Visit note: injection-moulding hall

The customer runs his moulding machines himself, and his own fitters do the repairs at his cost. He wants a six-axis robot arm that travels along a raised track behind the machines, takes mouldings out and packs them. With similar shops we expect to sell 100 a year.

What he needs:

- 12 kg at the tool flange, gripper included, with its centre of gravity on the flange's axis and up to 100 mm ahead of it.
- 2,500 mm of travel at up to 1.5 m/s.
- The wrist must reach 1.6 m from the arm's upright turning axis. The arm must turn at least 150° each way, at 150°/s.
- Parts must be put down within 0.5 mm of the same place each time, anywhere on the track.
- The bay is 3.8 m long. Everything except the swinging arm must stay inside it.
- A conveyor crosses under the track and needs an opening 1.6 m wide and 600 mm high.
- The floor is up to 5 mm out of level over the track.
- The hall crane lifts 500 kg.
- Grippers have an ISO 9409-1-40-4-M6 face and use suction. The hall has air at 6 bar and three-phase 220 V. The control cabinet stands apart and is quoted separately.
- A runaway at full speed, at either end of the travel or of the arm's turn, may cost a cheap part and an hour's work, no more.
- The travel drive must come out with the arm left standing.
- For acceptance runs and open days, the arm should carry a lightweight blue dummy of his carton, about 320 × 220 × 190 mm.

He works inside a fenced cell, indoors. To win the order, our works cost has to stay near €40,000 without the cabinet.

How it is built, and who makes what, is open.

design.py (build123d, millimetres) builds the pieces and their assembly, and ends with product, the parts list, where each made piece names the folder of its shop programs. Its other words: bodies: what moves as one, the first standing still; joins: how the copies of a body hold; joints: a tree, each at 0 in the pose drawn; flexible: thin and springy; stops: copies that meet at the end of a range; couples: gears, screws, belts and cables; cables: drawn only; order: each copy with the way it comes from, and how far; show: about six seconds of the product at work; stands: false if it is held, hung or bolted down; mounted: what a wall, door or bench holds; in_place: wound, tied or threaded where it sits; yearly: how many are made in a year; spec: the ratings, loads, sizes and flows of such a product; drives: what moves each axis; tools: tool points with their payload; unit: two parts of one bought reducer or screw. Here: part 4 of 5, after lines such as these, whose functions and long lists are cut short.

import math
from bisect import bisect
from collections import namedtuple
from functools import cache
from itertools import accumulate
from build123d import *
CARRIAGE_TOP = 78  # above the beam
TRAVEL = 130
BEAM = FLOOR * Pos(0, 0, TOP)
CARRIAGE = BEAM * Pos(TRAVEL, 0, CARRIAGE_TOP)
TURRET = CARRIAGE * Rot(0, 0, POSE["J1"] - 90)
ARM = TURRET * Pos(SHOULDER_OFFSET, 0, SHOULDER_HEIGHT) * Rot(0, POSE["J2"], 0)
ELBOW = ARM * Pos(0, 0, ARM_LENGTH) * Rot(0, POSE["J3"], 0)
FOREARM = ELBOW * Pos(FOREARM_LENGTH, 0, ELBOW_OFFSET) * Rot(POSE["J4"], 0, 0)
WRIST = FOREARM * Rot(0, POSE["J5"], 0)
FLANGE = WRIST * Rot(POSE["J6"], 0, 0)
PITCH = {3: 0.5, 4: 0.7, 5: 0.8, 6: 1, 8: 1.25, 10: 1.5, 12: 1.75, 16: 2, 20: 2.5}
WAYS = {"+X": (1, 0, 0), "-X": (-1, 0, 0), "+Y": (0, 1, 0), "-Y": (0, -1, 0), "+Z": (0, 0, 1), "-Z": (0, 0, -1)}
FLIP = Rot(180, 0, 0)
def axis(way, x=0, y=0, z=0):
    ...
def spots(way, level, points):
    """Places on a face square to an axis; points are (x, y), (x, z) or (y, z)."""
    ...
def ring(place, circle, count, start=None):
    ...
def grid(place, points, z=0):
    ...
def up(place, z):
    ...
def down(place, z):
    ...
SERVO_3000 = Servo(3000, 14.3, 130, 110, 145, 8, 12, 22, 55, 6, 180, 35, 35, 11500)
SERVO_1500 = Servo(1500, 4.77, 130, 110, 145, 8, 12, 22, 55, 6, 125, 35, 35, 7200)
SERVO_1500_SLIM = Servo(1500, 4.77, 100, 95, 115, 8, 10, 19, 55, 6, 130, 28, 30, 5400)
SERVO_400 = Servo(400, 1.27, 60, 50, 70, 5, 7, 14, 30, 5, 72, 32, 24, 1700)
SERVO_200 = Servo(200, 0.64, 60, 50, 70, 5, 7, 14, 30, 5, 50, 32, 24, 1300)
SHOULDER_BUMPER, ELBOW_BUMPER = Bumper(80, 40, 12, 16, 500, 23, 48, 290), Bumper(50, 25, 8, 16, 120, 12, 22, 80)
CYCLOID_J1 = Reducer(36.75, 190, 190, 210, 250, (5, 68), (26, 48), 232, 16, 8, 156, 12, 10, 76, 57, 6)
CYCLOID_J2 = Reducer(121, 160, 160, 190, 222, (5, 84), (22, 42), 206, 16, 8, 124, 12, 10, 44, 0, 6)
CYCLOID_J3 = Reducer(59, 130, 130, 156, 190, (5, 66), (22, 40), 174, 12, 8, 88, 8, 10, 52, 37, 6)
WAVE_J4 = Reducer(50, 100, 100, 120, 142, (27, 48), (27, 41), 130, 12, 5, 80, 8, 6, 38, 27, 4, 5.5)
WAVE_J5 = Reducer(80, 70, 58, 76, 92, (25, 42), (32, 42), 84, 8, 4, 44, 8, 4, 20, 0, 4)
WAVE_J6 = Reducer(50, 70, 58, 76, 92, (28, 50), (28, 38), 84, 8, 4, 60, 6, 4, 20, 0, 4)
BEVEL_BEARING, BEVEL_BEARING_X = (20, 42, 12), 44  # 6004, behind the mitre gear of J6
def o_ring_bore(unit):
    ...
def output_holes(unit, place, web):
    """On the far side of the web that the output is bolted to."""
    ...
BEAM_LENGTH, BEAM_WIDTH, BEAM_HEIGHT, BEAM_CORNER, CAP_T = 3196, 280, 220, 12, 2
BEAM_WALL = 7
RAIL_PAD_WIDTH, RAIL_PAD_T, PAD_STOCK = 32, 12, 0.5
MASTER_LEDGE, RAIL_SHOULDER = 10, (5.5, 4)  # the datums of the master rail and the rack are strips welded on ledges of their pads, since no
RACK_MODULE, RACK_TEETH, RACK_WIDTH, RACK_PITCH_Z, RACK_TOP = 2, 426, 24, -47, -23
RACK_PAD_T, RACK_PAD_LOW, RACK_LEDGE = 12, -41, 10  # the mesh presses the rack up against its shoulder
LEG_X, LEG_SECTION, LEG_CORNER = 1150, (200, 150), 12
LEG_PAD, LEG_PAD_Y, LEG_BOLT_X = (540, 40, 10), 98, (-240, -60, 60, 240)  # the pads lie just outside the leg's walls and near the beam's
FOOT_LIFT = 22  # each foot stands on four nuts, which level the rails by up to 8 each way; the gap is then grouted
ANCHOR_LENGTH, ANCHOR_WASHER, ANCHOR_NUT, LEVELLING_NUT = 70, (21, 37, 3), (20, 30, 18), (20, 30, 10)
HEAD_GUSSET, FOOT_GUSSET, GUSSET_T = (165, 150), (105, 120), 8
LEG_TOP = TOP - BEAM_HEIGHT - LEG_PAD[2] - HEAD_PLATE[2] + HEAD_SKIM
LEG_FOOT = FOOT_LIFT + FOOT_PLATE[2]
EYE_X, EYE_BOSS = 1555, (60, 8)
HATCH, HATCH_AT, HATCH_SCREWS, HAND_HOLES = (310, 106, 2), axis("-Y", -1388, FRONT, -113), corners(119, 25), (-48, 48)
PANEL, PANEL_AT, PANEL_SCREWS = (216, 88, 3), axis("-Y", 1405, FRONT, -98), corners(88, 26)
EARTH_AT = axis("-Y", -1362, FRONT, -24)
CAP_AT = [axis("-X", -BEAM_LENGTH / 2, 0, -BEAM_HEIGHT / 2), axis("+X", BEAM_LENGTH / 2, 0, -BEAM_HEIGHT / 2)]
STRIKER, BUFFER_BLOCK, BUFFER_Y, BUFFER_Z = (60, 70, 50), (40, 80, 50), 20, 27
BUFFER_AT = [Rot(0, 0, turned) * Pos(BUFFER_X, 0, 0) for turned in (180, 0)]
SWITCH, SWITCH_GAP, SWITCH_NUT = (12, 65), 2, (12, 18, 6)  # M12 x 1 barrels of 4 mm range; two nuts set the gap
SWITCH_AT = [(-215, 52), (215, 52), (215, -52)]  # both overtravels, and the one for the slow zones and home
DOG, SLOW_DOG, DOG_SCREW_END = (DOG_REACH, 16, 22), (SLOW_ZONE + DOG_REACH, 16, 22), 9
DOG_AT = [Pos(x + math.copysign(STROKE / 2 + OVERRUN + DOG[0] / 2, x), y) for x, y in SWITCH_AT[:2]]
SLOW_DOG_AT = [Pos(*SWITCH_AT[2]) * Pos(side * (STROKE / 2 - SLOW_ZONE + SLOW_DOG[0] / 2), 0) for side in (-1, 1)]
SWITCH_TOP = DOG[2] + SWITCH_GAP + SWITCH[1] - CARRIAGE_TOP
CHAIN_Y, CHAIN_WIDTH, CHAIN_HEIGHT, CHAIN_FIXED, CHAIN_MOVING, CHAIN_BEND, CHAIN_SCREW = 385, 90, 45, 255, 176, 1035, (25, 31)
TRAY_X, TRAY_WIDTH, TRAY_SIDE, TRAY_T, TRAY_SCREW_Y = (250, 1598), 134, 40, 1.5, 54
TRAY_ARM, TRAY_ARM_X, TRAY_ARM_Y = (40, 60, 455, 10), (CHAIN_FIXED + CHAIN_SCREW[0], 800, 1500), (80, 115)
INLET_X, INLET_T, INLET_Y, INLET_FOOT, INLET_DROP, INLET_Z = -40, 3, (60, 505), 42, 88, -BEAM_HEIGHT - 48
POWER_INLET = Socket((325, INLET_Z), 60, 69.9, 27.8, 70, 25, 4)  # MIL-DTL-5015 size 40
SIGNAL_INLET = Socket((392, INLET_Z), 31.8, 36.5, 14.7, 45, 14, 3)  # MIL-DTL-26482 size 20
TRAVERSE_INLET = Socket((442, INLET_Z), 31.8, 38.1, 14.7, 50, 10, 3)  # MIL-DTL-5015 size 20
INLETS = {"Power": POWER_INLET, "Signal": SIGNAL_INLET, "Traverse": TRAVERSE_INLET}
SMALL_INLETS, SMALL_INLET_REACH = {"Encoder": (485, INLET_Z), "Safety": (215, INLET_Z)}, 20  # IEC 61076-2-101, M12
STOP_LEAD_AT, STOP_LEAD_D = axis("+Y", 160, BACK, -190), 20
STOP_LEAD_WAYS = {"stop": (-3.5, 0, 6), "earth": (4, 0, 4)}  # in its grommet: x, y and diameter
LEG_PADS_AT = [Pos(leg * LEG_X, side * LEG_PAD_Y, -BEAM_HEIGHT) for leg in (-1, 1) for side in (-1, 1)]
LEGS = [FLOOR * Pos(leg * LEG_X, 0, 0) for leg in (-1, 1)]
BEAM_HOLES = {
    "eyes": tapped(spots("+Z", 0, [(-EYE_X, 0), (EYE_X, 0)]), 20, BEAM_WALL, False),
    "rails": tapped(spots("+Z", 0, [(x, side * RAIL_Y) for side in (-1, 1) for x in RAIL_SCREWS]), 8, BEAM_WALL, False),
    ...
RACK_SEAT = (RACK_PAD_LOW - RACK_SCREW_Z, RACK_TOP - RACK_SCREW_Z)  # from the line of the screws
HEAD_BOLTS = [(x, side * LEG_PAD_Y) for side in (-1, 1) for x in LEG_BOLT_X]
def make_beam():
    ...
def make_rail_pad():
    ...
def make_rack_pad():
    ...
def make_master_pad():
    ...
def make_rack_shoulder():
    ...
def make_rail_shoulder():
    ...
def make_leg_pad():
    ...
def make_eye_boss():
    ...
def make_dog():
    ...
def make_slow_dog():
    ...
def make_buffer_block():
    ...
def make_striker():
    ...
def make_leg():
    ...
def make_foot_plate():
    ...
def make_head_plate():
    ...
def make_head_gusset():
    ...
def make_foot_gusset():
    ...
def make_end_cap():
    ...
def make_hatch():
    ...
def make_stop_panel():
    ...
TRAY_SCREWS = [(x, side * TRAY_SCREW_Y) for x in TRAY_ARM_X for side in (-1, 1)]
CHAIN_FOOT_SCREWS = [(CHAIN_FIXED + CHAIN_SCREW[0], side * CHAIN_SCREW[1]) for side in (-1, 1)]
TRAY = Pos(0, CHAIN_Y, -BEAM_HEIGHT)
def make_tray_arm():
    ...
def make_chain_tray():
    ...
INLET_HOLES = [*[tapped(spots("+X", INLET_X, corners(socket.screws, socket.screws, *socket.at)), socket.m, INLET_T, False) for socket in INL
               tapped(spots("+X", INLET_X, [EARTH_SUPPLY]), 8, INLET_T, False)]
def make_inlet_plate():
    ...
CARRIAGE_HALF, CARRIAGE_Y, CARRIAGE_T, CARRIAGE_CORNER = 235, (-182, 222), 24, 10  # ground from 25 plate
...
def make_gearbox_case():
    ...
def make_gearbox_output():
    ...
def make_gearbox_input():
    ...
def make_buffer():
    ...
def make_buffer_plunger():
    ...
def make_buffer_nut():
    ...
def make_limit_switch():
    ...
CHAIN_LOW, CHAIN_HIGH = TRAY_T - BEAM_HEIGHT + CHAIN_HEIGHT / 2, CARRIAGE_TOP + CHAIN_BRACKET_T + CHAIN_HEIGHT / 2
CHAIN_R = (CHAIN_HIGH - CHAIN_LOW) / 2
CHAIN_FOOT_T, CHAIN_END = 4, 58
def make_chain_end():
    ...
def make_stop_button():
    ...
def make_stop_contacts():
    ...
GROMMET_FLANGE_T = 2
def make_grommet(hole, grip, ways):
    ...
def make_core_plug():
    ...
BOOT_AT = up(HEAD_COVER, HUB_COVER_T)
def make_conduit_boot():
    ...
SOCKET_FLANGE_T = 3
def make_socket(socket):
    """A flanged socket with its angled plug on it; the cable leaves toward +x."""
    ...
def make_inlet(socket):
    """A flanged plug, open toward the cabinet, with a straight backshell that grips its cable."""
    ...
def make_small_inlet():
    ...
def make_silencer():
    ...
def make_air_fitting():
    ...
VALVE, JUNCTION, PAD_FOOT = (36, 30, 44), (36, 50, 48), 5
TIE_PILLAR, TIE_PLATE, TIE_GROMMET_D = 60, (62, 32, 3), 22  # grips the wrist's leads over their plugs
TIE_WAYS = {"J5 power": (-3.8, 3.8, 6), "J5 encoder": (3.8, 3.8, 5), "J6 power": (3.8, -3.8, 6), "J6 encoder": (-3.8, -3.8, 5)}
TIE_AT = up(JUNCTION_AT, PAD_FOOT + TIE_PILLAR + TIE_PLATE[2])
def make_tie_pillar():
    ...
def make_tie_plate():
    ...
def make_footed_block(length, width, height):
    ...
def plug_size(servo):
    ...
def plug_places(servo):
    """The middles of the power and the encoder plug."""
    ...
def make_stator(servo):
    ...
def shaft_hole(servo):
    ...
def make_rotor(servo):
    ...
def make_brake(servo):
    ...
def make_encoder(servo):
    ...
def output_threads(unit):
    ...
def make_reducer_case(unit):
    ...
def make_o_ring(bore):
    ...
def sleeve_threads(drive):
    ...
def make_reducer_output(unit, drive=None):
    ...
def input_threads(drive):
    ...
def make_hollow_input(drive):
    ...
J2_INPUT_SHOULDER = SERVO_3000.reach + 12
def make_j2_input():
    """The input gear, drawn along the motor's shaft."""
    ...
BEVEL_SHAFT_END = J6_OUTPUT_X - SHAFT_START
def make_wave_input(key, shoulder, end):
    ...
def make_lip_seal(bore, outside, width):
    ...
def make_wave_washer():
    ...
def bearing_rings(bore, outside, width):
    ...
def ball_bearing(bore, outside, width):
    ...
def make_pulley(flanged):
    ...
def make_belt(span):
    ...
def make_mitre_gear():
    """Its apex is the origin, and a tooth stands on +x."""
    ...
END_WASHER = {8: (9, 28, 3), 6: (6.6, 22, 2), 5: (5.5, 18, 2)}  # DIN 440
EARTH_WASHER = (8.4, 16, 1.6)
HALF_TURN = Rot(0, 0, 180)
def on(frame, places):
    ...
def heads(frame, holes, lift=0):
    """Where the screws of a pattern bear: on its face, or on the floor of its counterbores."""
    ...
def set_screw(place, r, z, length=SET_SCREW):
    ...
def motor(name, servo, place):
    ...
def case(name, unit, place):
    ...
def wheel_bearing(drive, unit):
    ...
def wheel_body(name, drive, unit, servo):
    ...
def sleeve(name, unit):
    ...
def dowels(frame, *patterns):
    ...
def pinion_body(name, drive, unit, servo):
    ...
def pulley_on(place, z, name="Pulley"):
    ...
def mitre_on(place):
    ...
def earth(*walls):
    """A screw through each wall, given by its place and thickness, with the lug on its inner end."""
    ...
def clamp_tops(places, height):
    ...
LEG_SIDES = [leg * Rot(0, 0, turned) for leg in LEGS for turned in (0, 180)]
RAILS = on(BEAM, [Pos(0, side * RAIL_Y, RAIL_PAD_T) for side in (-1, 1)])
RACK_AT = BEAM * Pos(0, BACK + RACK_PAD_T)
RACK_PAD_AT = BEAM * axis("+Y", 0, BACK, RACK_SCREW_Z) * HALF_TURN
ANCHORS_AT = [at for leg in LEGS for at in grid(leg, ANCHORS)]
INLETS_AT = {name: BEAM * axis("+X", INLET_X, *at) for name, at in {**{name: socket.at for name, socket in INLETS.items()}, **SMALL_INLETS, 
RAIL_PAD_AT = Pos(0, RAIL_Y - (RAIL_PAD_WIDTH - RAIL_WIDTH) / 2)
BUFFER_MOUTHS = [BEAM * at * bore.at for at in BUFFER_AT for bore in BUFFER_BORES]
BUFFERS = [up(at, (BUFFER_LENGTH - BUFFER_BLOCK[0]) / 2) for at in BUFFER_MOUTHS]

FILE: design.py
GEARBOX = CARRIAGE * DRIVE
TRAVERSE_MOTOR = up(GEARBOX, -GEARBOX_LENGTH) * Rot(0, 0, 90)
RACK_PINION = GEARBOX * Rot(0, 0, 90 + math.degrees(TRAVEL / (RACK_MODULE * PINION_TEETH / 2)))
FELT_PINION = GEARBOX * up(FELT_AT, -BRACKET_T) * Rot(0, 0, 90 + math.degrees((TRAVEL + FELT_X) / (RACK_MODULE * FELT_TEETH / 2)))
CONNECTORS = CARRIAGE * CONNECTOR_AT
SOCKETS = [CONNECTORS * Pos(*socket.at) * FLIP for socket in (POWER_SOCKET, SIGNAL_SOCKET)]
J1_AT, J2_AT, J3_AT, J4_AT, J5_AT, J6_AT = TURRET * J1_UNIT, TURRET * SHOULDER * J2_UNIT, ELBOW * J3_UNIT, ELBOW * J4_UNIT, FOREARM * J5_UNIT, WRIST * J6_UNIT
MOTORS = {"Traverse": (SERVO_1500, TRAVERSE_MOTOR), "J1": (SERVO_1500, TURRET * J1_MOTOR), "J2": (SERVO_3000, TURRET * J2_MOTOR), "J3": (SERVO_1500_SLIM, ELBOW * J3_MOTOR),
          "J4": (SERVO_400, ELBOW * J4_MOTOR), "J5": (SERVO_200, FOREARM * J5_MOTOR * HALF_TURN), "J6": (SERVO_200, FOREARM * J6_MOTOR * HALF_TURN)}
MOTOR_AT = {name: place for name, (servo, place) in MOTORS.items()}
WRIST_PLATES = on(FOREARM, [J5_MOTOR, J6_MOTOR])
SIDES = on(FOREARM, FORE_SIDES)
CROSS, NOSE, TOOL = WRIST * axis("+Y"), WRIST * axis("+X"), FLANGE * axis("+X")
CROSS_SHAFT_AT = CROSS * Rot(0, 0, 180 / MITRE_TEETH)
BELT_Y = PULLEY_Y + (PULLEY_WIDTH - BELT_WIDTH) / 2
BOX_MIDDLE = BOX_BACK + BOX[2] / 2

LAYOUT = {
    "frame": {
        "Foot plate": [up(leg, FOOT_LIFT) for leg in LEGS],
        "Leg": [up(leg, LEG_FOOT) for leg in LEGS],
        "Head plate": [up(leg, LEG_TOP) for leg in LEGS],
        "Foot gusset": [at * Pos(LEG_SECTION[0] / 2, GUSSET_T / 2, LEG_FOOT) * Rot(90, 0, 0) for at in LEG_SIDES],
        "Head gusset": [at * Pos(LEG_SECTION[0] / 2, -GUSSET_T / 2, LEG_TOP) * Rot(-90, 0, 0) for at in LEG_SIDES],
        "Anchor": [up(at, ANCHOR_LENGTH) for at in ANCHORS_AT],
        "Levelling nut": [up(at, FOOT_LIFT - ANCHOR_WASHER[2] - LEVELLING_NUT[2]) for at in ANCHORS_AT],
        "Anchor washer": [up(at, z) for z in (FOOT_LIFT - ANCHOR_WASHER[2], LEG_FOOT) for at in ANCHORS_AT],
        "Anchor nut": [up(at, LEG_FOOT + ANCHOR_WASHER[2]) for at in ANCHORS_AT],
        "Leg bolt": [at * FLIP for leg in LEGS for at in grid(leg, HEAD_BOLTS, LEG_TOP)],
        "Beam": [BEAM],
        "Leg pad": [up(BEAM * at, -LEG_PAD[2]) for at in LEG_PADS_AT],
        "Master pad": [BEAM * HALF_TURN * RAIL_PAD_AT],
        "Rail shoulder": [BEAM * HALF_TURN * RAIL_PAD_AT * Pos(0, (RAIL_PAD_WIDTH + RAIL_SHOULDER[0]) / 2, RAIL_PAD_T + PAD_STOCK)],
        "Rail pad": [BEAM * RAIL_PAD_AT],
        "Rack pad": [RACK_PAD_AT],
        "Rack shoulder": [RACK_PAD_AT * Pos(0, RACK_SEAT[1] + RAIL_SHOULDER[0] / 2, RACK_PAD_T + PAD_STOCK)],
        "Eye boss": on(BEAM, BEAM_HOLES["eyes"].at),
        "Eye bolt": heads(BEAM, BEAM_HOLES["eyes"], EYE_BOSS[1]),
        "Rail": RAILS,
        "Rail screw": [at for rail in RAILS for at in heads(rail, RAIL_HOLES)],
        "Rack": [RACK_AT],
        "Rack screw": heads(RACK_AT, RACK_HOLES),
        "Dog": on(BEAM, DOG_AT),
        "Slow dog": on(BEAM, SLOW_DOG_AT),
        "Dog screw": heads(BEAM, BEAM_HOLES["dogs"], DOG[2]),
        "Buffer block": on(BEAM, BUFFER_AT),
        "Buffer": BUFFERS,
        "Buffer plunger": BUFFERS,
        "Buffer nut": BUFFER_MOUTHS + [down(at, -BUFFER_BLOCK[0]) for at in BUFFER_MOUTHS],
        "End cap": on(BEAM, CAP_AT),
        "End cap screw": heads(BEAM, BEAM_HOLES["caps"], CAP_T),
        "Hatch": [BEAM * HATCH_AT],
        "Hatch screw": heads(BEAM, BEAM_HOLES["hatch"], HATCH[2]),
        "Stop panel": [BEAM * PANEL_AT],
        "Panel screw": heads(BEAM, BEAM_HOLES["panel"], PANEL[2]),
        "Stop button": [up(BEAM * PANEL_AT, PANEL[2])],
        "Stop contacts": [up(BEAM * PANEL_AT, PANEL[2])],
        "Stop lead grommet": [BEAM * STOP_LEAD_AT],
        **earth((BEAM * EARTH_AT, BEAM_WALL), (down(INLETS_AT["Earth"], -INLET_T), INLET_T)),
        "Tray arm": [BEAM * Pos(x, 0, -BEAM_HEIGHT - TRAY_ARM[3]) for x in TRAY_ARM_X],
        "Tray arm screw": heads(BEAM, BEAM_HOLES["tray"], TRAY_ARM[3]),
        "Chain tray": [BEAM * TRAY],
        "Tray screw": grid(BEAM * TRAY, TRAY_SCREWS, TRAY_T),
        "Chain end": [BEAM * TRAY * Pos(CHAIN_FIXED, 0, TRAY_T)],
        "Chain foot screw": grid(BEAM * TRAY, CHAIN_FOOT_SCREWS, TRAY_T + CHAIN_FOOT_T),
        "Inlet plate": [BEAM],
        "Inlet plate screw": heads(BEAM, BEAM_HOLES["inlet"], INLET_T),
        **{f"{name} inlet": [INLETS_AT[name]] for name in (*INLETS, *SMALL_INLETS)},
        "Power socket screw": heads(BEAM, INLET_HOLES[0], SOCKET_FLANGE_T),
        "Socket screw": [at for holes in INLET_HOLES[1:3] for at in heads(BEAM, holes, SOCKET_FLANGE_T)],
        "Inlet nut": [down(INLETS_AT[name], -INLET_T) for name in SMALL_INLETS],
        "Air fitting": [down(INLETS_AT["Air"], -INLET_T)],
        "Air fitting nut": [INLETS_AT["Air"]],
    },
    "carriage": {
        "Carriage": [CARRIAGE],
        "Guide block": grid(CARRIAGE, BLOCK_AT, -CARRIAGE_T - BLOCK[2]),
        "Block screw": heads(CARRIAGE, CARRIAGE_HOLES["blocks"]),
        "Striker": [up(CARRIAGE, -CARRIAGE_T - STRIKER[2])],
        "Striker screw": heads(CARRIAGE, CARRIAGE_HOLES["striker"]),
        "Limit switch": grid(CARRIAGE, SWITCH_AT, SWITCH_TOP),
        "Switch nut": grid(CARRIAGE, SWITCH_AT) + on(CARRIAGE, spots("-Z", -CARRIAGE_T, SWITCH_AT)),
        "Drive bracket": [GEARBOX],
        "Bracket dowel": dowels(GEARBOX, BRACKET_HOLES["dowels"]),
        "Bracket shim": [CARRIAGE * Pos(side * sum(BRACKET_SCREW_X[2:]) / 2, DRIVE.position.Y - BRACKET_T / 2, -CARRIAGE_T - SHIM_T) for side in (-1, 1)],
        "Felt axle": [GEARBOX * FELT_AT],
        "Lubricator": [GEARBOX * LUBRICATOR_AT],
        "Bracket screw": heads(CARRIAGE, CARRIAGE_HOLES["bracket"]),
        "Gearbox case": [GEARBOX],
        "Gearbox screw": heads(GEARBOX, BRACKET_HOLES["gearbox"]),
        **motor("Traverse", *MOTORS["Traverse"]),
        "Chain bracket": [CARRIAGE],
        "Chain bracket screw": heads(CARRIAGE, CARRIAGE_HOLES["chain"], CHAIN_BRACKET_T),
        "Chain end": [CARRIAGE * Pos(CHAIN_MOVING, CHAIN_Y, CHAIN_BRACKET_T)],
        "Chain head screw": heads(CARRIAGE, CHAIN_BRACKET_HOLES, CHAIN_FOOT_T),
        "Base": [CARRIAGE],
        "Base dowel": dowels(CARRIAGE, CARRIAGE_HOLES["dowels"]),
        "Base screw": heads(CARRIAGE, BASE_HOLES["feet"]),
        "Waist stop sleeve": [up(CARRIAGE * J1_STOP_AT, STOP_SLEEVE_Z)],
        "Waist stop post": [CARRIAGE * J1_STOP_AT],
        "Waist stop washer": [CARRIAGE * STOP_KEEPER_AT],
        "Waist stop screw": heads(CARRIAGE, BASE_HOLES["stop keeper"], END_WASHER[6][2]),
        "Grease fitting": [CARRIAGE * J1_INLET],
        "Grease nipple": [CARRIAGE * J1_NIPPLE],
        "Base grommet": [CARRIAGE * BASE_GROMMET_AT],
        "Joint dowel": dowels(CARRIAGE, BASE_HOLES["output dowel"]),
        **earth((CARRIAGE * BASE_EARTH_AT, BASE_WALL)),
        "Connector plate": [CONNECTORS],
        "Connector plate screw": heads(CARRIAGE, BASE_HOLES["plate"], CONNECTOR_PLATE[2]),
        "Power socket": SOCKETS[:1],
        "Signal socket": SOCKETS[1:],
        "Power socket screw": heads(CONNECTORS, CONNECTOR_HOLES[0], SOCKET_FLANGE_T),
        "Socket screw": heads(CONNECTORS, CONNECTOR_HOLES[1], SOCKET_FLANGE_T),
        "Air fitting": [CONNECTORS * Pos(*AIR_INLET) * FLIP],
        "Air fitting nut": grid(CONNECTORS, [AIR_INLET], CONNECTOR_PLATE[2]),
        "Standoff": grid(CONNECTORS, STANDOFFS),
        "Backup board": [CARRIAGE * BOARD_AT],
        "Board screw": grid(CARRIAGE * BOARD_AT, BOARD_SCREWS, BOARD[2]),
        "J1 reducer output": [CARRIAGE * J1_UNIT],
        "J1 output screw": heads(CARRIAGE, BASE_HOLES["output"]),
        **sleeve("J1", CARRIAGE * J1_UNIT),
    },
    "traverse pinion": {
        "Gearbox output": [RACK_PINION],
        "Rack pinion": [RACK_PINION],
        "Rack pinion screw": [set_screw(RACK_PINION, GEARBOX_SHAFT / 2 - 0.01, PINION_SCREW.position.Z, 10)],
    },
    "felt pinion": {"Felt pinion": [FELT_PINION]},
    "traverse rotor": {"Traverse rotor": [TRAVERSE_MOTOR], "Gearbox input": [GEARBOX * Rot(0, 0, 90)]},

    "turret": {
        "Turret": [TURRET],
        **case("J1", CYCLOID_J1, J1_AT),
        **motor("J1", *MOTORS["J1"]),
        "J1 seal": [down(TURRET, J1_SEAL_Z + J1_SEAL[2])],
        "J1 bearing outer": wheel_bearing(HOLLOW_J1, J1_AT),
        "Joint dowel": dowels(TURRET, TURRET_HOLES["J1 dowel"], TURRET_HOLES["J2 dowel"]),
        **case("J2", CYCLOID_J2, J2_AT),
        **motor("J2", *MOTORS["J2"]),
        "Shoulder bumper": on(TURRET, J2_BUMPERS),
        "Grease plug": on(TURRET, [J1_VENT, J2_VENT]),
        "Drain plug": [up(TURRET * J1_DRAIN, -0.2), TURRET * J2_DRAIN],
        "Turret grommet": [CARRIAGE * J1_GROMMET_AT],
        "Conduit bracket": [up(TURRET, LEDGE_TOP)],
        "Conduit bracket screw": heads(TURRET, TURRET_HOLES["ledge"], CONDUIT_BRACKET_T),
        "Clamp post": on(TURRET, TURRET_CLAMPS),
        "Clamp half": clamp_tops(on(TURRET, TURRET_CLAMPS), CLAMP_POST),
        "Clamp plate": [up(post, CLAMP_POST + CLAMP_HALF) for post in on(TURRET, TURRET_CLAMPS)],
        "Post screw": [at for post in on(TURRET, TURRET_CLAMPS) for at in grid(post, CLAMP_SCREWS, CLAMP_POST + CLAMP_HALF + CLAMP_PLATE_T)],
    },
    "J1 input": wheel_body("J1", HOLLOW_J1, J1_AT, MOTOR_AT["J1"]),
    "J1 rotor": pinion_body("J1", HOLLOW_J1, J1_AT, MOTOR_AT["J1"]),
    "J2 rotor": {"J2 rotor": [MOTOR_AT["J2"]], "J2 reducer input": [MOTOR_AT["J2"]], "J2 input screw": [up(MOTOR_AT["J2"], J2_INPUT_SHOULDER)]},
    "lower arm": {
        "Lower arm": [ARM],
        "J2 reducer output": [ARM * J2_UNIT],
        "J2 load ring": [down(ARM * J2_UNIT, -HUB_WEB)],
        "J2 output screw": heads(ARM, ARM_HOLES["J2 output"], LOAD_RING_T),
        "Grease plug": heads(ARM, ARM_HOLES["grease"]),
        "Hub cover": [ARM * HUB_COVER],
        "Hub cover screw": heads(ARM, ARM_HOLES["cover"], HUB_COVER_T),
        "Head cover": [ARM * HEAD_COVER],
        "Head cover screw": heads(ARM, ARM_HOLES["head cover"], HUB_COVER_T),
        "Core plug": [ARM * axis("+Y", *at) for at in ARM_WINDOWS],
        "Clamp half": on(ARM, ARM_CLAMPS) + clamp_tops(on(ARM, ARM_CLAMPS), CLAMP_HALF),
        "Clamp plate": [up(pad, 2 * CLAMP_HALF) for pad in on(ARM, ARM_CLAMPS)],
        "Clamp screw": heads(ARM, ARM_HOLES["clamps"], 2 * CLAMP_HALF + CLAMP_PLATE_T),
        "J3 reducer output": [ARM * ARM_HEAD * J3_UNIT],
        "J3 load ring": [down(ARM * ARM_HEAD * J3_UNIT, -HEAD_WEB)],
        "J3 output screw": heads(ARM, ARM_HOLES["J3 output"], LOAD_RING_T),
        **sleeve("J3", ARM * ARM_HEAD * J3_UNIT),
        "Joint dowel": dowels(ARM, ARM_HOLES["J2 dowel"], ARM_HOLES["J3 dowel"]),
        "Conduit boot": [ARM * BOOT_AT],
    },
    "elbow": {
        "Elbow housing": [ELBOW],
        **case("J3", CYCLOID_J3, J3_AT),
        **motor("J3", *MOTORS["J3"]),
        "J3 seal": [down(ELBOW * J3_SEAL_AT, 0)],
        "Elbow bumper": on(ELBOW, J3_BUMPERS),
        "J3 bearing outer": wheel_bearing(HOLLOW_J3, J3_AT),
        "J4 bearing outer": wheel_bearing(HOLLOW_J4, J4_AT),
        "Joint dowel": dowels(ELBOW, ELBOW_HOLES["J3 dowel"]),
        "Wrist dowel": dowels(ELBOW, ELBOW_HOLES["J4 dowel"]),
        "Flush plug": [at for name in ("J3 grease", "J4 grease") for at in heads(ELBOW, ELBOW_HOLES[name], -1.2)],
        **case("J4", WAVE_J4, J4_AT),
        **motor("J4", *MOTORS["J4"]),
        "J4 seal": [down(ELBOW * J4_SEAL_AT, 0)],
        "Elbow grommet": [ELBOW * GROMMET_AT],
        "Valve block": [ELBOW * VALVE_AT],
        "Silencer": [ELBOW * EXHAUST_AT],
        "Plug block": [ELBOW * JUNCTION_AT],
        "Block foot screw": grid(ELBOW * VALVE_AT, PAD_SCREWS, PAD_FOOT),
        "Tie pillar": grid(ELBOW * JUNCTION_AT, PAD_SCREWS, PAD_FOOT),
        "Tie plate": [up(ELBOW * TIE_AT, -TIE_PLATE[2])],
        "Tie screw": grid(ELBOW * TIE_AT, PAD_SCREWS),
        "Tie grommet": [ELBOW * TIE_AT],
        "Rim gasket": [ELBOW * RIM_PLANE.location],
        "Arch gasket": [ELBOW * ARCH_PLANE.location],
        "Elbow cover": [ELBOW],
        "Elbow cover screw": heads(ELBOW, ELBOW_HOLES["cover"], COVER_GRIP),
    },
    "J3 input": wheel_body("J3", HOLLOW_J3, J3_AT, MOTOR_AT["J3"]),
    "J3 rotor": pinion_body("J3", HOLLOW_J3, J3_AT, MOTOR_AT["J3"]),
    "J4 input": wheel_body("J4", HOLLOW_J4, J4_AT, MOTOR_AT["J4"]),
    "J4 rotor": pinion_body("J4", HOLLOW_J4, J4_AT, MOTOR_AT["J4"]),
    "forearm": {
        "Forearm": [FOREARM],
        "J4 reducer output": [FOREARM * J4_OUTPUT],
        "J4 output screw": output_holes(WAVE_J4, FOREARM * J4_OUTPUT, NECK_WEB),
        **sleeve("J4", FOREARM * J4_OUTPUT),
        "Wrist dowel": dowels(FOREARM, FORE_HOLES["J4 dowel"], FORE_HOLES["J5 dowel"]),
        "Neck grommet": [FOREARM * NECK_GROMMET_AT],
        "Root cover": [FOREARM * ROOT_AT],
        "Root cover screw": heads(FOREARM, FORE_HOLES["root"], HUB_COVER_T),
        "J5 reducer case": [J5_AT],
        "J5 case screw": ring(up(J5_AT, WAVE_J5.collar[1]), WAVE_J5.circle, WAVE_J5.count),
        **motor("J5", *MOTORS["J5"]),
        **motor("J6", *MOTORS["J6"]),
        "Motor plate": WRIST_PLATES,
        "Motor plate screw": heads(FOREARM, FORE_HOLES["plates"], MOTOR_PLATE_T),
        "J5 belt": [FOREARM * axis("-Y", y=-BELT_Y)],
        "J6 belt": [FOREARM * axis("+Y", y=BELT_Y)],
        "Support cap": [FOREARM * SUPPORT],
        "Support screw": heads(FOREARM * SUPPORT, SUPPORT_CAP_HOLES),
        "Support bearing outer": [up(CROSS, LARGE_BEARING_Y)],
        "Wave washer": [up(CROSS, LARGE_BEARING_Y + LARGE_BEARING[2])],
        "Side gasket": SIDES,
        "Side cover": [up(at, GASKET_GAP) for at in SIDES],
        "Side cover screw": heads(FOREARM, FORE_HOLES["covers"], GASKET_GAP + SIDE_GRIP),
        "Air fitting": heads(FOREARM, FORE_HOLES["air"]),
    },
    "J5 rotor": {"J5 rotor": [MOTOR_AT["J5"]], **pulley_on(MOTOR_AT["J5"], PULLEY_Y - PAD_Y)},
    "J5 input": {"J5 reducer input": [J5_AT], **pulley_on(J5_AT, PULLEY_Y + J5_OUTPUT_Y, "Plain pulley")},
    "J6 rotor": {"J6 rotor": [MOTOR_AT["J6"]], **pulley_on(MOTOR_AT["J6"], PULLEY_Y - PAD_Y)},
    "wrist": {
        "Wrist housing": [WRIST],
        "J5 reducer output": [WRIST * J5_UNIT],
        "J5 output screw": output_holes(WAVE_J5, WRIST * J5_UNIT, WRIST_WEB),
        "Bearing seat": [CROSS],
        "Seat screw": heads(CROSS, BEARING_SEAT_HOLES),
        "Support bearing inner": [up(CROSS, LARGE_BEARING_Y)],
        "Shaft bearing outer": [up(CROSS, y) for y in SMALL_BEARING_Y],
        "Shaft seal": [down(CROSS, SHAFT_SEAL_Y + SHAFT_SEAL[2])],
        "J6 bearing outer": [up(NOSE, BEVEL_BEARING_X)],
        "Wrist dowel": dowels(WRIST, WRIST_HOLES["J5 dowel"], WRIST_HOLES["J6 dowel"]),
        "Flush plug": heads(WRIST, WRIST_HOLES["grease"], -1.2),
        **case("J6", WAVE_J6, J6_AT),
        "Nose ring": [NOSE],
        "Nose screw": heads(NOSE, NOSE_RING_HOLES),
        "Flange seal": [down(NOSE, FLANGE_SEAL_Z + FLANGE_SEAL[2])],
    },
    "cross shaft": {
        "Cross shaft": [CROSS_SHAFT_AT],
        "Shaft bearing inner": [up(CROSS, y) for y in SMALL_BEARING_Y],
        **mitre_on(CROSS_SHAFT_AT),
        **pulley_on(CROSS_SHAFT_AT, PULLEY_Y, "Plain pulley"),
        "Mitre key": [CROSS_SHAFT_AT * key_seat(MITRE_KEY)],
        "Pulley key": [CROSS_SHAFT_AT * key_seat(PULLEY_KEY)],
    },
    "J6 input": {"J6 reducer input": [J6_AT], "J6 bearing inner": [up(NOSE, BEVEL_BEARING_X)], **mitre_on(NOSE)},
    "flange": {
        "J6 reducer output": [FLANGE * J6_UNIT],
        "Tool flange": [TOOL],
        "J6 output screw": heads(TOOL, TOOL_FLANGE_HOLES[0]),
        "Wrist dowel": dowels(TOOL, TOOL_FLANGE_HOLES[3]),
        "Tool dowel": dowels(TOOL, ADAPTER_HOLES[2]),
        "Tool adapter": [TOOL],
        "Adapter screw": heads(TOOL, ADAPTER_HOLES[0]),
        "Tool plate": [up(TOOL, ADAPTER_END)],
        "Box post": [up(TOOL, ADAPTER_END + TOOL_PLATE_T)],
        "Box back": [up(TOOL, BOX_BACK)],
        "Box washer": on(up(TOOL, BOX_BACK + BOX_T), POST_SCREWS),
        "Box screw": on(up(TOOL, BOX_BACK + BOX_T + END_WASHER[6][2]), POST_SCREWS),
        "Box side": [TOOL * axis(way, side * (BOX[0] / 2 - BOX_T), 0, BOX_MIDDLE) for way, side in (("-X", -1), ("+X", 1))],
        "Box end": [TOOL * axis(way, 0, side * (BOX[1] / 2 - BOX_T), BOX_MIDDLE) for way, side in (("-Y", -1), ("+Y", 1))],
        "Box front": [up(TOOL, BOX_BACK + BOX[2] - BOX_T)],
    },
}
AT, BODIES = {}, {}
for link, pieces in LAYOUT.items():
    for name, places in pieces.items():
        for place in places:
            AT.setdefault(name, []).append(place)
            BODIES.setdefault(link, []).append(f"{name}-{len(AT[name])}")

SCREWS = {name: standard for standard, names in {
    "ISO4762 M4x12": ["Mitre screw", "Motor plate screw"],
    "ISO4762 M4x16": ["J5 output screw", "Seat screw", "Support screw", "Side cover screw"],
    "ISO4762 M4x18": ["J6 case screw", "J6 output screw"],
    "ISO4762 M4x20": ["J5 case screw"],
    "ISO4762 M4x25": ["Nose screw"],
    "ISO4762 M4x30": ["J4 spacer screw"],
    "ISO4762 M5x12": ["J4 pinion screw", "J5 motor screw", "J6 motor screw", "Connector plate screw"],
    "ISO4762 M5x16": ["J4 motor screw"],
    "ISO4762 M5x20": ["J4 case screw"],
    "ISO4762 M5x25": ["Elbow cover screw"],
    "ISO4762 M6x12": ["J3 pinion screw"],
    "ISO4762 M6x20": ["Adapter screw"],
    "ISO4762 M6x25": ["Rack screw", "J4 output screw"],
    "ISO4762 M6x60": ["Clamp screw"],
    "ISO4762 M6x90": ["Post screw"],
    "ISO4762 M6x130": ["Box screw"],
    "ISO4762 M8x12": ["Inlet plate screw"],
    "ISO4762 M8x20": ["Tray arm screw", "Chain bracket screw", "J1 pinion screw"],
    "ISO4762 M8x25": ["Rail screw", "Block screw", "Traverse motor screw", "J1 motor screw", "J2 motor screw", "J2 input screw", "J3 motor screw"],
    "ISO4762 M8x35": ["Gearbox screw", "J3 case screw"],
    "ISO4762 M8x40": ["J1 case screw", "J2 case screw"],
    "ISO4762 M10x30": ["Striker screw", "Bracket screw"],
    "ISO4762 M10x35": ["J1 output screw"],
    "ISO4762 M10x40": ["J2 output screw", "J3 output screw"],
    "ISO4762 M16x40": ["Base screw"],
    "ISO7380 M3x6": ["Socket screw", "Board screw"],
    "ISO7380 M4x6": ["Power socket screw"],
    "ISO7380 M4x10": ["End cap screw", "Hub cover screw", "Head cover screw", "Root cover screw", "Tie screw"],
    "ISO7380 M4x12": ["Block foot screw"],
    "ISO7380 M5x10": ["Hatch screw", "Panel screw"],
    "ISO7380 M6x10": ["Tray screw"],
    "ISO7380 M6x12": ["Chain foot screw", "Chain head screw", "Waist stop screw"],
    "ISO7380 M8x20": ["Earth screw"],
    "ISO10642 M4x10": ["Sleeve screw"],
    "ISO10642 M4x20": ["J4 wheel screw"],
    "ISO10642 M5x25": ["J3 wheel screw"],
    "ISO10642 M6x30": ["Dog screw", "J1 wheel screw"],
    "ISO10642 M8x25": ["Conduit bracket screw"],
    "ISO4017 M6x8": ["Grease plug"],
    "ISO4017 M16x30": ["Leg bolt"],
    "ISO4026 M4x6": ["Pulley screw"],
    "ISO4026 M6x6": ["Flush plug"],
    "ISO4026 M8x10": ["Rack pinion screw"],
    "ISO4026 M10x10": ["Drain plug"],
}.items() for name in names}


def copies(name, piece=None):
    piece = piece or make_screw(SCREWS[name])
    return [place * piece for place in AT[name]]


if __name__ == "__main__":
    assembly = Compound(children=[
        *copies("Foot plate", make_foot_plate()),  # Foot plate
        *copies("Leg", make_leg()),  # Leg
        *copies("Head plate", make_head_plate()),  # Head plate
        *copies("Foot gusset", make_foot_gusset()),  # Foot gusset
        *copies("Head gusset", make_head_gusset()),  # Head gusset
        *copies("Anchor", make_anchor()),  # Anchor
        *copies("Levelling nut", make_nut(*LEVELLING_NUT)),  # Levelling nut
        *copies("Anchor washer", make_ring(*ANCHOR_WASHER)),  # Anchor washer
        *copies("Anchor nut", make_nut(*ANCHOR_NUT)),  # Anchor nut
        *copies("Leg bolt"),  # Leg bolt
        *copies("Beam", make_beam()),  # Beam
        *copies("Leg pad", make_leg_pad()),  # Leg pad
        *copies("Master pad", make_master_pad()),  # Master pad
        *copies("Rail shoulder", make_rail_shoulder()),  # Rail shoulder
        *copies("Rail pad", make_rail_pad()),  # Rail pad
        *copies("Rack pad", make_rack_pad()),  # Rack pad
        *copies("Rack shoulder", make_rack_shoulder()),  # Rack shoulder
        *copies("Eye boss", make_eye_boss()),  # Eye boss
        *copies("Eye bolt", make_eye_bolt()),  # Eye bolt
        *copies("Rail", make_rail()),  # Rail
        *copies("Rail screw"),  # Rail screw
        *copies("Rack", make_rack()),  # Rack
        *copies("Rack screw"),  # Rack screw
        *copies("Dog", make_dog()),  # Dog
        *copies("Slow dog", make_slow_dog()),  # Slow dog
        *copies("Dog screw"),  # Dog screw
        *copies("Buffer block", make_buffer_block()),  # Buffer block
        *copies("Buffer", make_buffer()),  # Buffer
        *copies("Buffer plunger", make_buffer_plunger()),  # Buffer plunger
        *copies("Buffer nut", make_buffer_nut()),  # Buffer nut
        *copies("End cap", make_end_cap()),  # End cap
        *copies("End cap screw"),  # End cap screw
        *copies("Hatch", make_hatch()),  # Hatch
        *copies("Hatch screw"),  # Hatch screw
        *copies("Stop panel", make_stop_panel()),  # Stop panel
        *copies("Panel screw"),  # Panel screw
        *copies("Stop button", make_stop_button()),  # Stop button
        *copies("Stop contacts", make_stop_contacts()),  # Stop contacts
        *copies("Stop lead grommet", make_grommet(STOP_LEAD_D, BEAM_WALL, STOP_LEAD_WAYS)),  # Stop lead grommet
        *copies("Earth washer", make_ring(*EARTH_WASHER)),  # Earth washer
        *copies("Earth screw"),  # Earth screw
        *copies("Earth lock washer", make_ring(*LOCK_WASHER)),  # Earth lock washer
        *copies("Earth lug", make_earth_lug()),  # Earth lug
        *copies("Earth nut", make_nut(8, 13, 6.8)),  # Earth nut
        *copies("Tray arm", make_tray_arm()),  # Tray arm
        *copies("Tray arm screw"),  # Tray arm screw
        *copies("Chain tray", make_chain_tray()),  # Chain tray
        *copies("Tray screw"),  # Tray screw
        *copies("Chain end", make_chain_end()),  # Chain end
        *copies("Chain foot screw"),  # Chain foot screw
        *copies("Inlet plate", make_inlet_plate()),  # Inlet plate
        *copies("Inlet plate screw"),  # Inlet plate screw
        *copies("Power inlet", make_inlet(POWER_INLET)),  # Power inlet
        *copies("Signal inlet", make_inlet(SIGNAL_INLET)),  # Signal inlet
        *copies("Traverse inlet", make_inlet(TRAVERSE_INLET)),  # Traverse inlet
        *copies("Encoder inlet", make_small_inlet()),  # Encoder inlet
        *copies("Safety inlet", make_small_inlet()),  # Safety inlet
        *copies("Inlet nut", make_nut(*SWITCH_NUT)),  # Inlet nut
        *copies("Carriage", make_carriage()),  # Carriage
        *copies("Guide block", make_guide_block()),  # Guide block
        *copies("Block screw"),  # Block screw
        *copies("Striker", make_striker()),  # Striker
        *copies("Striker screw"),  # Striker screw
        *copies("Limit switch", make_limit_switch()),  # Limit switch
        *copies("Switch nut", make_nut(*SWITCH_NUT)),  # Switch nut
        *copies("Drive bracket", make_drive_bracket()),  # Drive bracket
        *copies("Bracket dowel", make_dowel(8, 30)),  # Bracket dowel
        *copies("Bracket shim", make_bracket_shim()),  # Bracket shim
        *copies("Felt axle", make_felt_axle()),  # Felt axle
        *copies("Felt pinion", make_felt_pinion()),  # Felt pinion
        *copies("Lubricator", make_lubricator()),  # Lubricator
        *copies("Bracket screw"),  # Bracket screw
        *copies("Gearbox case", make_gearbox_case()),  # Gearbox case
        *copies("Gearbox screw"),  # Gearbox screw
        *copies("Traverse stator", make_stator(SERVO_1500)),  # Traverse stator
        *copies("Traverse brake", make_brake(SERVO_1500)),  # Traverse brake
        *copies("Traverse encoder", make_encoder(SERVO_1500)),  # Traverse encoder
        *copies("Traverse motor screw"),  # Traverse motor screw
        *copies("Chain bracket", make_chain_bracket()),  # Chain bracket
        *copies("Chain bracket screw"),  # Chain bracket screw
        *copies("Chain head screw"),  # Chain head screw
        *copies("Base", make_base()),  # Base
        *copies("Base dowel", make_dowel(8, 30)),  # Base dowel
        *copies("Base screw"),  # Base screw
        *copies("Waist stop sleeve", make_ring(*STOP_SLEEVE)),  # Waist stop sleeve
        *copies("Waist stop post", make_waist_stop_post()),  # Waist stop post
        *copies("Waist stop washer", make_ring(*END_WASHER[6])),  # Waist stop washer
        *copies("Waist stop screw"),  # Waist stop screw
        *copies("Grease fitting", make_air_fitting()),  # Grease fitting
        *copies("Grease nipple", make_air_fitting()),  # Grease nipple
        *copies("Base grommet", make_grommet(J1_GROMMET_D, BASE_GROMMET_GRIP, BASE_WAYS)),  # Base grommet
        *copies("Joint dowel", make_diamond_pin(6, 12)),  # Joint dowel
        *copies("Connector plate", make_connector_plate()),  # Connector plate
        *copies("Connector plate screw"),  # Connector plate screw
        *copies("Power socket", make_socket(POWER_SOCKET)),  # Power socket
        *copies("Signal socket", make_socket(SIGNAL_SOCKET)),  # Signal socket
        *copies("Power socket screw"),  # Power socket screw
        *copies("Socket screw"),  # Socket screw
        *copies("Air fitting", make_air_fitting()),  # Air fitting
        *copies("Air fitting nut", make_nut(10, 16, 5)),  # Air fitting nut
        *copies("Standoff", make_ring(3, 4.2, BOARD_LIFT)),  # Standoff
        *copies("Backup board", make_backup_board()),  # Backup board
        *copies("Board screw"),  # Board screw
        *copies("J1 reducer output", make_reducer_output(CYCLOID_J1, HOLLOW_J1)),  # J1 reducer output
        *copies("J1 output screw"),  # J1 output screw
        *copies("J1 sleeve", make_j1_sleeve()),  # J1 sleeve
        *copies("J1 sleeve O-ring", make_o_ring(sleeve_ring_bore(HOLLOW_J1))),  # J1 sleeve O-ring
        *copies("Sleeve screw"),  # Sleeve screw
        *copies("Gearbox output", make_gearbox_output()),  # Gearbox output
        *copies("Rack pinion", make_rack_pinion()),  # Rack pinion
        *copies("Rack pinion screw"),  # Rack pinion screw
        *copies("Traverse rotor", make_rotor(SERVO_1500)),  # Traverse rotor
        *copies("Gearbox input", make_gearbox_input()),  # Gearbox input
        *copies("Turret", make_turret()),  # Turret
        *copies("J1 reducer case", make_reducer_case(CYCLOID_J1)),  # J1 reducer case
        *copies("J1 O-ring", make_o_ring(o_ring_bore(CYCLOID_J1))),  # J1 O-ring
        *copies("J1 case screw"),  # J1 case screw
        *copies("J1 stator", make_stator(SERVO_1500)),  # J1 stator
        *copies("J1 brake", make_brake(SERVO_1500)),  # J1 brake
        *copies("J1 encoder", make_encoder(SERVO_1500)),  # J1 encoder
        *copies("J1 motor screw"),  # J1 motor screw
        *copies("J1 seal", make_lip_seal(*J1_SEAL)),  # J1 seal
        *copies("J2 reducer case", make_reducer_case(CYCLOID_J2)),  # J2 reducer case
        *copies("J2 O-ring", make_o_ring(o_ring_bore(CYCLOID_J2))),  # J2 O-ring
        *copies("J2 case screw"),  # J2 case screw
        *copies("J2 stator", make_stator(SERVO_3000)),  # J2 stator
        *copies("J2 brake", make_brake(SERVO_3000)),  # J2 brake
        *copies("J2 encoder", make_encoder(SERVO_3000)),  # J2 encoder
        *copies("J2 motor screw"),  # J2 motor screw
        *copies("Shoulder bumper", make_bumper(SHOULDER_BUMPER)),  # Shoulder bumper
        *copies("Drain plug"),  # Drain plug
        *copies("Grease plug"),  # Grease plug
        *copies("Flush plug"),  # Flush plug
        *copies("Turret grommet", make_grommet(J1_GROMMET_D, 11, J1_WAYS)),  # Turret grommet
        *copies("Conduit bracket", make_conduit_bracket()),  # Conduit bracket
        *copies("Conduit bracket screw"),  # Conduit bracket screw
        *copies("Clamp post", make_clamp_post()),  # Clamp post
        *copies("Clamp half", make_clamp_half()),  # Clamp half
        *copies("Clamp plate", make_clamp_plate()),  # Clamp plate
        *copies("Post screw"),  # Post screw
        *copies("J1 reducer input", make_hollow_input(HOLLOW_J1)),  # J1 reducer input
        *copies("J1 wheel", make_j1_wheel()),  # J1 wheel
        *copies("J1 wheel screw"),  # J1 wheel screw
        *copies("J1 bearing inner", ball_bearing(*HOLLOW_J1.bearing)[0]),  # J1 bearing inner
        *copies("J1 bearing outer", ball_bearing(*HOLLOW_J1.bearing)[1]),  # J1 bearing outer
        *copies("J1 rotor", make_rotor(SERVO_1500)),  # J1 rotor
        *copies("J1 pinion", make_j1_pinion()),  # J1 pinion
        *copies("J1 pinion washer", make_ring(*END_WASHER[8])),  # J1 pinion washer
        *copies("J1 pinion screw"),  # J1 pinion screw
        *copies("J2 rotor", make_rotor(SERVO_3000)),  # J2 rotor
        *copies("J2 reducer input", make_j2_input()),  # J2 reducer input
        *copies("J2 input screw"),  # J2 input screw
        *copies("Lower arm", make_lower_arm()),  # Lower arm
        *copies("J2 reducer output", make_reducer_output(CYCLOID_J2)),  # J2 reducer output
        *copies("J2 load ring", make_j2_load_ring()),  # J2 load ring
        *copies("J2 output screw"),  # J2 output screw
        *copies("Hub cover", make_hub_cover()),  # Hub cover
        *copies("Hub cover screw"),  # Hub cover screw
        *copies("Head cover", make_head_cover()),  # Head cover
        *copies("Head cover screw"),  # Head cover screw
        *copies("Conduit boot", make_conduit_boot()),  # Conduit boot
        *copies("Core plug", make_core_plug()),  # Core plug
        *copies("Clamp screw"),  # Clamp screw
        *copies("J3 reducer output", make_reducer_output(CYCLOID_J3, HOLLOW_J3)),  # J3 reducer output

        *copies("J3 load ring", make_j3_load_ring()),  # J3 load ring
        *copies("J3 output screw"),  # J3 output screw
        *copies("J3 sleeve", make_j3_sleeve()),  # J3 sleeve
        *copies("J3 sleeve O-ring", make_o_ring(sleeve_ring_bore(HOLLOW_J3))),  # J3 sleeve O-ring
        *copies("Elbow housing", make_elbow_housing()),  # Elbow housing
        *copies("J3 reducer case", make_reducer_case(CYCLOID_J3)),  # J3 reducer case
        *copies("J3 O-ring", make_o_ring(o_ring_bore(CYCLOID_J3))),  # J3 O-ring
        *copies("J3 case screw"),  # J3 case screw
        *copies("J3 stator", make_stator(SERVO_1500_SLIM)),  # J3 stator
        *copies("J3 brake", make_brake(SERVO_1500_SLIM)),  # J3 brake
        *copies("J3 encoder", make_encoder(SERVO_1500_SLIM)),  # J3 encoder
        *copies("J3 motor screw"),  # J3 motor screw
        *copies("J3 seal", make_lip_seal(*J3_SEAL)),  # J3 seal
        *copies("Elbow bumper", make_bumper(ELBOW_BUMPER)),  # Elbow bumper
        *copies("Wrist dowel", make_diamond_pin(4, 8)),  # Wrist dowel
        *copies("J4 reducer case", make_reducer_case(WAVE_J4)),  # J4 reducer case
        *copies("J4 O-ring", make_o_ring(o_ring_bore(WAVE_J4))),  # J4 O-ring
        *copies("J4 case screw"),  # J4 case screw
        *copies("J4 stator", make_stator(SERVO_400)),  # J4 stator
        *copies("J4 brake", make_brake(SERVO_400)),  # J4 brake
        *copies("J4 encoder", make_encoder(SERVO_400)),  # J4 encoder
        *copies("J4 motor screw"),  # J4 motor screw
        *copies("J4 seal", make_lip_seal(*J4_SEAL)),  # J4 seal
        *copies("Elbow grommet", make_grommet(GROMMET_D, GROMMET_GRIP, GROMMET_WAYS)),  # Elbow grommet
        *copies("Valve block", make_footed_block(*VALVE)),  # Valve block
        *copies("Silencer", make_silencer()),  # Silencer
        *copies("Plug block", make_footed_block(*JUNCTION)),  # Plug block
        *copies("Block foot screw"),  # Block foot screw
        *copies("Tie pillar", make_tie_pillar()),  # Tie pillar
        *copies("Tie plate", make_tie_plate()),  # Tie plate
        *copies("Tie screw"),  # Tie screw
        *copies("Tie grommet", make_grommet(TIE_GROMMET_D, TIE_PLATE[2], TIE_WAYS)),  # Tie grommet
        *copies("Rim gasket", make_rim_gasket()),  # Rim gasket
        *copies("Arch gasket", make_arch_gasket()),  # Arch gasket
        *copies("Elbow cover", make_elbow_cover()),  # Elbow cover
        *copies("Elbow cover screw"),  # Elbow cover screw
        *copies("J3 reducer input", make_hollow_input(HOLLOW_J3)),  # J3 reducer input
        *copies("J3 wheel", make_j3_wheel()),  # J3 wheel
        *copies("J3 wheel screw"),  # J3 wheel screw
        *copies("J3 bearing inner", ball_bearing(*HOLLOW_J3.bearing)[0]),  # J3 bearing inner
        *copies("J3 bearing outer", ball_bearing(*HOLLOW_J3.bearing)[1]),  # J3 bearing outer
        *copies("J3 rotor", make_rotor(SERVO_1500_SLIM)),  # J3 rotor
        *copies("J3 pinion", make_j3_pinion()),  # J3 pinion
        *copies("J3 pinion washer", make_ring(*END_WASHER[6])),  # J3 pinion washer
        *copies("J3 pinion screw"),  # J3 pinion screw
        *copies("J4 reducer input", make_hollow_input(HOLLOW_J4)),  # J4 reducer input
        *copies("J4 spacer", make_j4_spacer()),  # J4 spacer
        *copies("J4 spacer screw"),  # J4 spacer screw
        *copies("J4 wheel", make_j4_wheel()),  # J4 wheel
        *copies("J4 wheel screw"),  # J4 wheel screw
        *copies("J4 bearing inner", ball_bearing(*HOLLOW_J4.bearing)[0]),  # J4 bearing inner
        *copies("J4 bearing outer", ball_bearing(*HOLLOW_J4.bearing)[1]),  # J4 bearing outer
        *copies("J4 rotor", make_rotor(SERVO_400)),  # J4 rotor
        *copies("J4 pinion", make_j4_pinion()),  # J4 pinion
        *copies("J4 pinion washer", make_ring(*END_WASHER[5])),  # J4 pinion washer
        *copies("J4 pinion screw"),  # J4 pinion screw
        *copies("Forearm", make_forearm()),  # Forearm
        *copies("J4 reducer output", make_reducer_output(WAVE_J4, HOLLOW_J4)),  # J4 reducer output
        *copies("J4 output screw"),  # J4 output screw
        *copies("J4 sleeve", make_j4_sleeve()),  # J4 sleeve
        *copies("J4 sleeve O-ring", make_o_ring(sleeve_ring_bore(HOLLOW_J4))),  # J4 sleeve O-ring
        *copies("Neck grommet", make_grommet(NECK_BORE, NECK_WEB, NECK_WAYS)),  # Neck grommet
        *copies("Root cover", make_root_cover()),  # Root cover
        *copies("Root cover screw"),  # Root cover screw
        *copies("J5 reducer case", make_reducer_case(WAVE_J5)),  # J5 reducer case
        *copies("J5 case screw"),  # J5 case screw
        *copies("J5 stator", make_stator(SERVO_200)),  # J5 stator
        *copies("J5 brake", make_brake(SERVO_200)),  # J5 brake
        *copies("J5 encoder", make_encoder(SERVO_200)),  # J5 encoder
        *copies("J5 motor screw"),  # J5 motor screw
        *copies("J6 stator", make_stator(SERVO_200)),  # J6 stator
        *copies("J6 brake", make_brake(SERVO_200)),  # J6 brake
        *copies("J6 encoder", make_encoder(SERVO_200)),  # J6 encoder
        *copies("J6 motor screw"),  # J6 motor screw
        *copies("Motor plate", make_motor_plate()),  # Motor plate
        *copies("Motor plate screw"),  # Motor plate screw
        *copies("J5 belt", make_belt(BELT_J5)),  # J5 belt
        *copies("J6 belt", make_belt(BELT_J6)),  # J6 belt
        *copies("Support cap", make_support_cap()),  # Support cap
        *copies("Support screw"),  # Support screw
        *copies("Support bearing outer", bearing_rings(*LARGE_BEARING)[1]),  # Support bearing outer
        *copies("Wave washer", make_wave_washer()),  # Wave washer
        *copies("Side gasket", make_side_gasket()),  # Side gasket
        *copies("Side cover", make_side_cover()),  # Side cover
        *copies("Side cover screw"),  # Side cover screw
        *copies("J5 rotor", make_rotor(SERVO_200)),  # J5 rotor
        *copies("Pulley", make_pulley(True)),  # Pulley
        *copies("Plain pulley", make_pulley(False)),  # Plain pulley
        *copies("Pulley screw"),  # Pulley screw
        *copies("J5 reducer input", make_wave_input(PULLEY_KEY, PULLEY_Y + J5_OUTPUT_Y, SHAFT_END + J5_OUTPUT_Y)),  # J5 reducer input
        *copies("J6 rotor", make_rotor(SERVO_200)),  # J6 rotor
        *copies("Wrist housing", make_wrist_housing()),  # Wrist housing
        *copies("J5 reducer output", make_reducer_output(WAVE_J5)),  # J5 reducer output
        *copies("J5 output screw"),  # J5 output screw
        *copies("Bearing seat", make_bearing_seat()),  # Bearing seat
        *copies("Seat screw"),  # Seat screw
        *copies("Support bearing inner", bearing_rings(*LARGE_BEARING)[0]),  # Support bearing inner
        *copies("Shaft bearing outer", bearing_rings(*SMALL_BEARING)[1]),  # Shaft bearing outer
        *copies("Shaft seal", make_lip_seal(*SHAFT_SEAL)),  # Shaft seal
        *copies("J6 reducer case", make_reducer_case(WAVE_J6)),  # J6 reducer case
        *copies("J6 O-ring", make_o_ring(o_ring_bore(WAVE_J6))),  # J6 O-ring
        *copies("J6 case screw"),  # J6 case screw
        *copies("Nose ring", make_nose_ring()),  # Nose ring
        *copies("Nose screw"),  # Nose screw
        *copies("Flange seal", make_lip_seal(*FLANGE_SEAL)),  # Flange seal
        *copies("Cross shaft", make_cross_shaft()),  # Cross shaft
        *copies("Shaft bearing inner", bearing_rings(*SMALL_BEARING)[0]),  # Shaft bearing inner
        *copies("Mitre gear", make_mitre_gear()),  # Mitre gear
        *copies("Mitre key", make_key(MITRE_KEY)),  # Mitre key
        *copies("Pulley key", make_key(PULLEY_KEY)),  # Pulley key
        *copies("Mitre washer", make_ring(*MITRE_WASHER)),  # Mitre washer
        *copies("Mitre screw"),  # Mitre screw
        *copies("J6 reducer input", make_wave_input(MITRE_KEY, J6_OUTPUT_X - MITRE_BACK, BEVEL_SHAFT_END)),  # J6 reducer input
        *copies("J6 bearing inner", ball_bearing(*BEVEL_BEARING)[0]),  # J6 bearing inner
        *copies("J6 bearing outer", ball_bearing(*BEVEL_BEARING)[1]),  # J6 bearing outer
        *copies("J6 reducer output", make_reducer_output(WAVE_J6)),  # J6 reducer output
        *copies("Tool flange", make_tool_flange()),  # Tool flange
        *copies("J6 output screw"),  # J6 output screw
        *copies("Tool dowel", make_diamond_pin(6, 12)),  # Tool dowel
        *copies("Tool adapter", make_tool_adapter()),  # Tool adapter
        *copies("Adapter screw"),  # Adapter screw
        *copies("Tool plate", make_tool_plate()),  # Tool plate
        *copies("Box post", make_box_post()),  # Box post
        *copies("Box back", make_box_back()),  # Box back
        *copies("Box washer", make_ring(*END_WASHER[6])),  # Box washer
        *copies("Box screw"),  # Box screw
        *copies("Box side", make_box_side()),  # Box side
        *copies("Box end", make_box_end()),  # Box end
        *copies("Box front", make_box_front()),  # Box front
    ])

# ---------------------------------------------------------------- the product
def point(frame, x=0, y=0, z=0):
    return [round(v, 4) for v in (frame * Pos(x, y, z)).position]


def direction(frame, way="+Z"):
    aim = (frame * Pos(*WAYS.get(way, way))).position - frame.position
    return [round(v, 6) + 0 for v in aim.normalized()]


def threads(*patterns):
    return [{"male": False, "d": holes.tap, "pitch": PITCH[holes.tap], "from": point(at), "to": point(at, z=-holes.depth)} for holes in patterns for at in holes.at]


def stud(m, length, pitch=None):
    return [{"male": True, "d": m, "pitch": pitch or PITCH[m], "from": [0, 0, 0], "to": [0, 0, -length]}]


def made(material, finish, *names):
    return {name: {"folder": name.lower().replace(" ", "_"), "material": material, "finish": finish} for name in names}


def bought(name, material, finish, grams, tapped_holes=None):
    return {"bought": name, "material": material, "finish": finish, "grams": round(grams) if grams > 1 else grams, **({"threads": tapped_holes} if tapped_holes else {})}


def servo_parts(name, servo):
    unit = f"AC servo motor {servo.watts} W 200 V {servo.torque} N m with 24 V brake and 17-bit absolute encoder, {name} axis"
    return {f"{name} stator": bought(unit, "steel", BLACK, 0.55 * servo.grams), f"{name} rotor": bought(unit, "steel", "steel", 0.25 * servo.grams, threads(shaft_hole(servo))),
            f"{name} brake": bought(unit, "steel", BLACK, 0.15 * servo.grams), f"{name} encoder": bought(unit, "aluminium", "black plastic", 0.05 * servo.grams)}


def reducer_parts(name, kind, unit, grams, rating="", drive=None, case_share=0.42, end_hole=None):
    title = f"{kind} reducer {unit.ratio}:1 with sealed output bearing, {unit.flange} mm flange{rating and ', ' + rating}"
    output = threads(output_threads(unit), *([sleeve_threads(drive)] if drive else []))
    return {f"{name} reducer case": bought(title, "steel", "blackened steel", case_share * grams), f"{name} reducer output": bought(title, "steel", "steel", (0.92 - case_share) * grams, output),
            f"{name} reducer input": bought(title, "steel", "steel", 0.08 * grams, threads(input_threads(drive)) if drive else end_hole and threads(end_hole))}


def put(names, travel=None, way="+Z", only=None):
    """Brings copies in along one of their own axes; those that come the same way share a step."""
    steps = {}
    for name in names.split(", "):
        reach = travel or int(SCREWS[name].split("x")[1]) + 5
        for k, place in enumerate(AT[name], 1):
            if only is None or k in only:
                steps.setdefault((*direction(place, way), reach), []).append(f"{name}-{k}")
    return [{"put": these, "from": list(key[:3]), "travel": key[3]} for key, these in steps.items()]


def put_unit(names, place, travel, way="+Z"):
    return [{"put": names, "from": direction(place, way), "travel": travel}]


def put_motor(name, travel=80):
    return put_unit([f"{name} {part}-1" for part in ("stator", "rotor", "brake", "encoder")], MOTOR_AT[name], travel, "-Z")


def put_reducer(name, travel, way="-Z"):
    return put_unit([f"{name} reducer {part}-1" for part in ("case", "output", "input")], AT[f"{name} reducer case"][0], travel, way)


def put_group(name, steps, place, travel, way="+Z"):
    return [{"group": name, "steps": steps}, *put_unit([f"@{name}"], place, travel, way)]


def put_stop():
    return put_group("waist stop", put("Waist stop post", 70) + put("Waist stop sleeve", 40), AT["Waist stop post"][0], 70) + put("Waist stop washer", 10) + put("Waist stop screw")


def put_earth(k, *way_out):
    inside = [{"put": [f"Earth {part}-{k}"], "path": moves(AT["Earth lock washer"][k - 1], (0, 0, 15), way_out)} for part in ("lock washer", "lug", "nut")]
    return put("Earth washer", 10, only=[k]) + put("Earth screw", only=[k]) + inside


def sealed_reducer(name):
    return put_reducer(name, 50) + put(f"{name} O-ring", 30)


def put_bearing(name, way="+Z"):
    return put_unit([f"{name} bearing inner-1", f"{name} bearing outer-1"], AT[f"{name} bearing inner"][0], 50, way)


def put_gearing(name, travel):
    """The reducer with its wheel, the wheel's bearing, its screws, and the sleeve through all. A bearing that leaves the screws free is pressed on the loose wheel."""
    drive, gear, screws = HOLLOWS[name], put(f"{name} wheel", 30), put(f"{name} wheel screw", 60)
    spacer = put(f"{name} spacer", 30) + put(f"{name} spacer screw", 60) if drive.spacer else []
    gearing = sealed_reducer(name) + spacer
    if drive.circle - wheel_holes(drive).sink > drive.bearing[1]:
        gearing += put_group(f"{name} centre wheel", gear + put_bearing(name), AT[f"{name} wheel"][0], 30) + screws
    else:
        gearing += gear + screws + put_bearing(name)
    first = 4 * list(HOLLOWS).index(name) + 1
    return [*put_group(f"{name} gearing", gearing, AT[f"{name} reducer case"][0], travel, "-Z"), *put(f"{name} case screw", 120),
            *put(f"{name} sleeve O-ring", 30, "-Z"), *put(f"{name} sleeve", 200, "-Z"), *put("Sleeve screw", 30, only=range(first, first + 4))]


def geared_motor(name):
    return put_motor(name) + put(f"{name} pinion", 60) + put(f"{name} pinion washer", 10) + put(f"{name} pinion screw")


def put_pulley(name, k, screw):
    return put(name, 40, only=[k]) + put("Pulley screw", 25, only=[screw])


def put_mitre(k):
    return put("Mitre gear", 40, "-Z", [k]) + put("Mitre washer", 10, only=[k]) + put("Mitre screw", only=[k])


def put_wrist_motor(name, k, screw):
    steps = put_motor(name) + put("Motor plate", 40, only=[k]) + put(f"{name} motor screw", 110) + put_pulley("Pulley", k, screw)
    return put_group(f"{name} drive", steps, WRIST_PLATES[k - 1], 150)


def moves(frame, *steps):
    return [[b - a for a, b in zip(point(frame), point(frame, *step))] for step in steps]


def via(link, frame, *stations):
    return [[link, point(frame, x, y, z), direction(frame, way)] for x, y, z, way in stations]


def cable(d, finish, *runs):
    return {"d": d, "finish": finish, "through": [station for run in runs for station in run]}


def plug(link, name, which, way):
    """Into a motor's power (0) or encoder (1) plug, heading this way in the motor's frame."""
    servo, place = MOTORS[name]
    end = Vector(plug_places(servo)[which]) - Vector(WAYS[way]) * (plug_size(servo) / 2)
    return via(link, place, (*end, way))


def through_chain(lane):
    y = CHAIN_Y + lane
    return [*via("frame", BEAM, (CHAIN_FIXED + CHAIN_END, y, CHAIN_LOW, "+X"), (CHAIN_BEND, y, CHAIN_LOW, "+X"), (CHAIN_BEND + CHAIN_R, y, CHAIN_LOW + CHAIN_R, "+Z"), (CHAIN_BEND, y, CHAIN_HIGH, "-X")),
            *via("carriage", CARRIAGE, (CHAIN_MOVING + CHAIN_END, y, CHAIN_HIGH - CARRIAGE_TOP, "-X"))]


def from_inlet(name):
    reach = INLETS[name].reach if name in INLETS else SMALL_INLET_REACH if name in SMALL_INLETS else 10 - INLET_T
    return via("frame", INLETS_AT[name], (0, 0, reach, "+Z"))


def into_chain(name, lane):
    """From its inlet, up over the tray's end, and through the chain."""
    return from_inlet(name) + via("frame", BEAM, (TRAY_X[0], CHAIN_Y + lane, CHAIN_LOW, "+X")) + through_chain(lane)


def into_socket(socket):
    return via("carriage", CONNECTORS * Pos(*socket.at) * FLIP, (socket.body / 2 + 8, 0, socket.reach, "-X"))


def gripped(link, grommet, way, start, end):
    """Straight through one way of a grommet."""
    return via(link, grommet, *[(*way[:2], z, "+Z" if end > start else "-Z") for z in (start, end)])


SERVICE_LOOP = [((65, 70, 42), (3, -4, -0.5)), ((118, -35, 36), (0, -1, 0)), ((60, -110, 42), (-1, 0, 0.2)), ((0, -58, 66), (0, 1, 0.5))]  # round the inside of the base


def into_drum(source, name):
    return via("carriage", CONNECTORS, (*source, "+Z")) + gripped("carriage", CARRIAGE * BASE_GROMMET_AT, BASE_WAYS[name], -BASE_GROMMET_GRIP - 5, GROMMET_FLANGE_T)
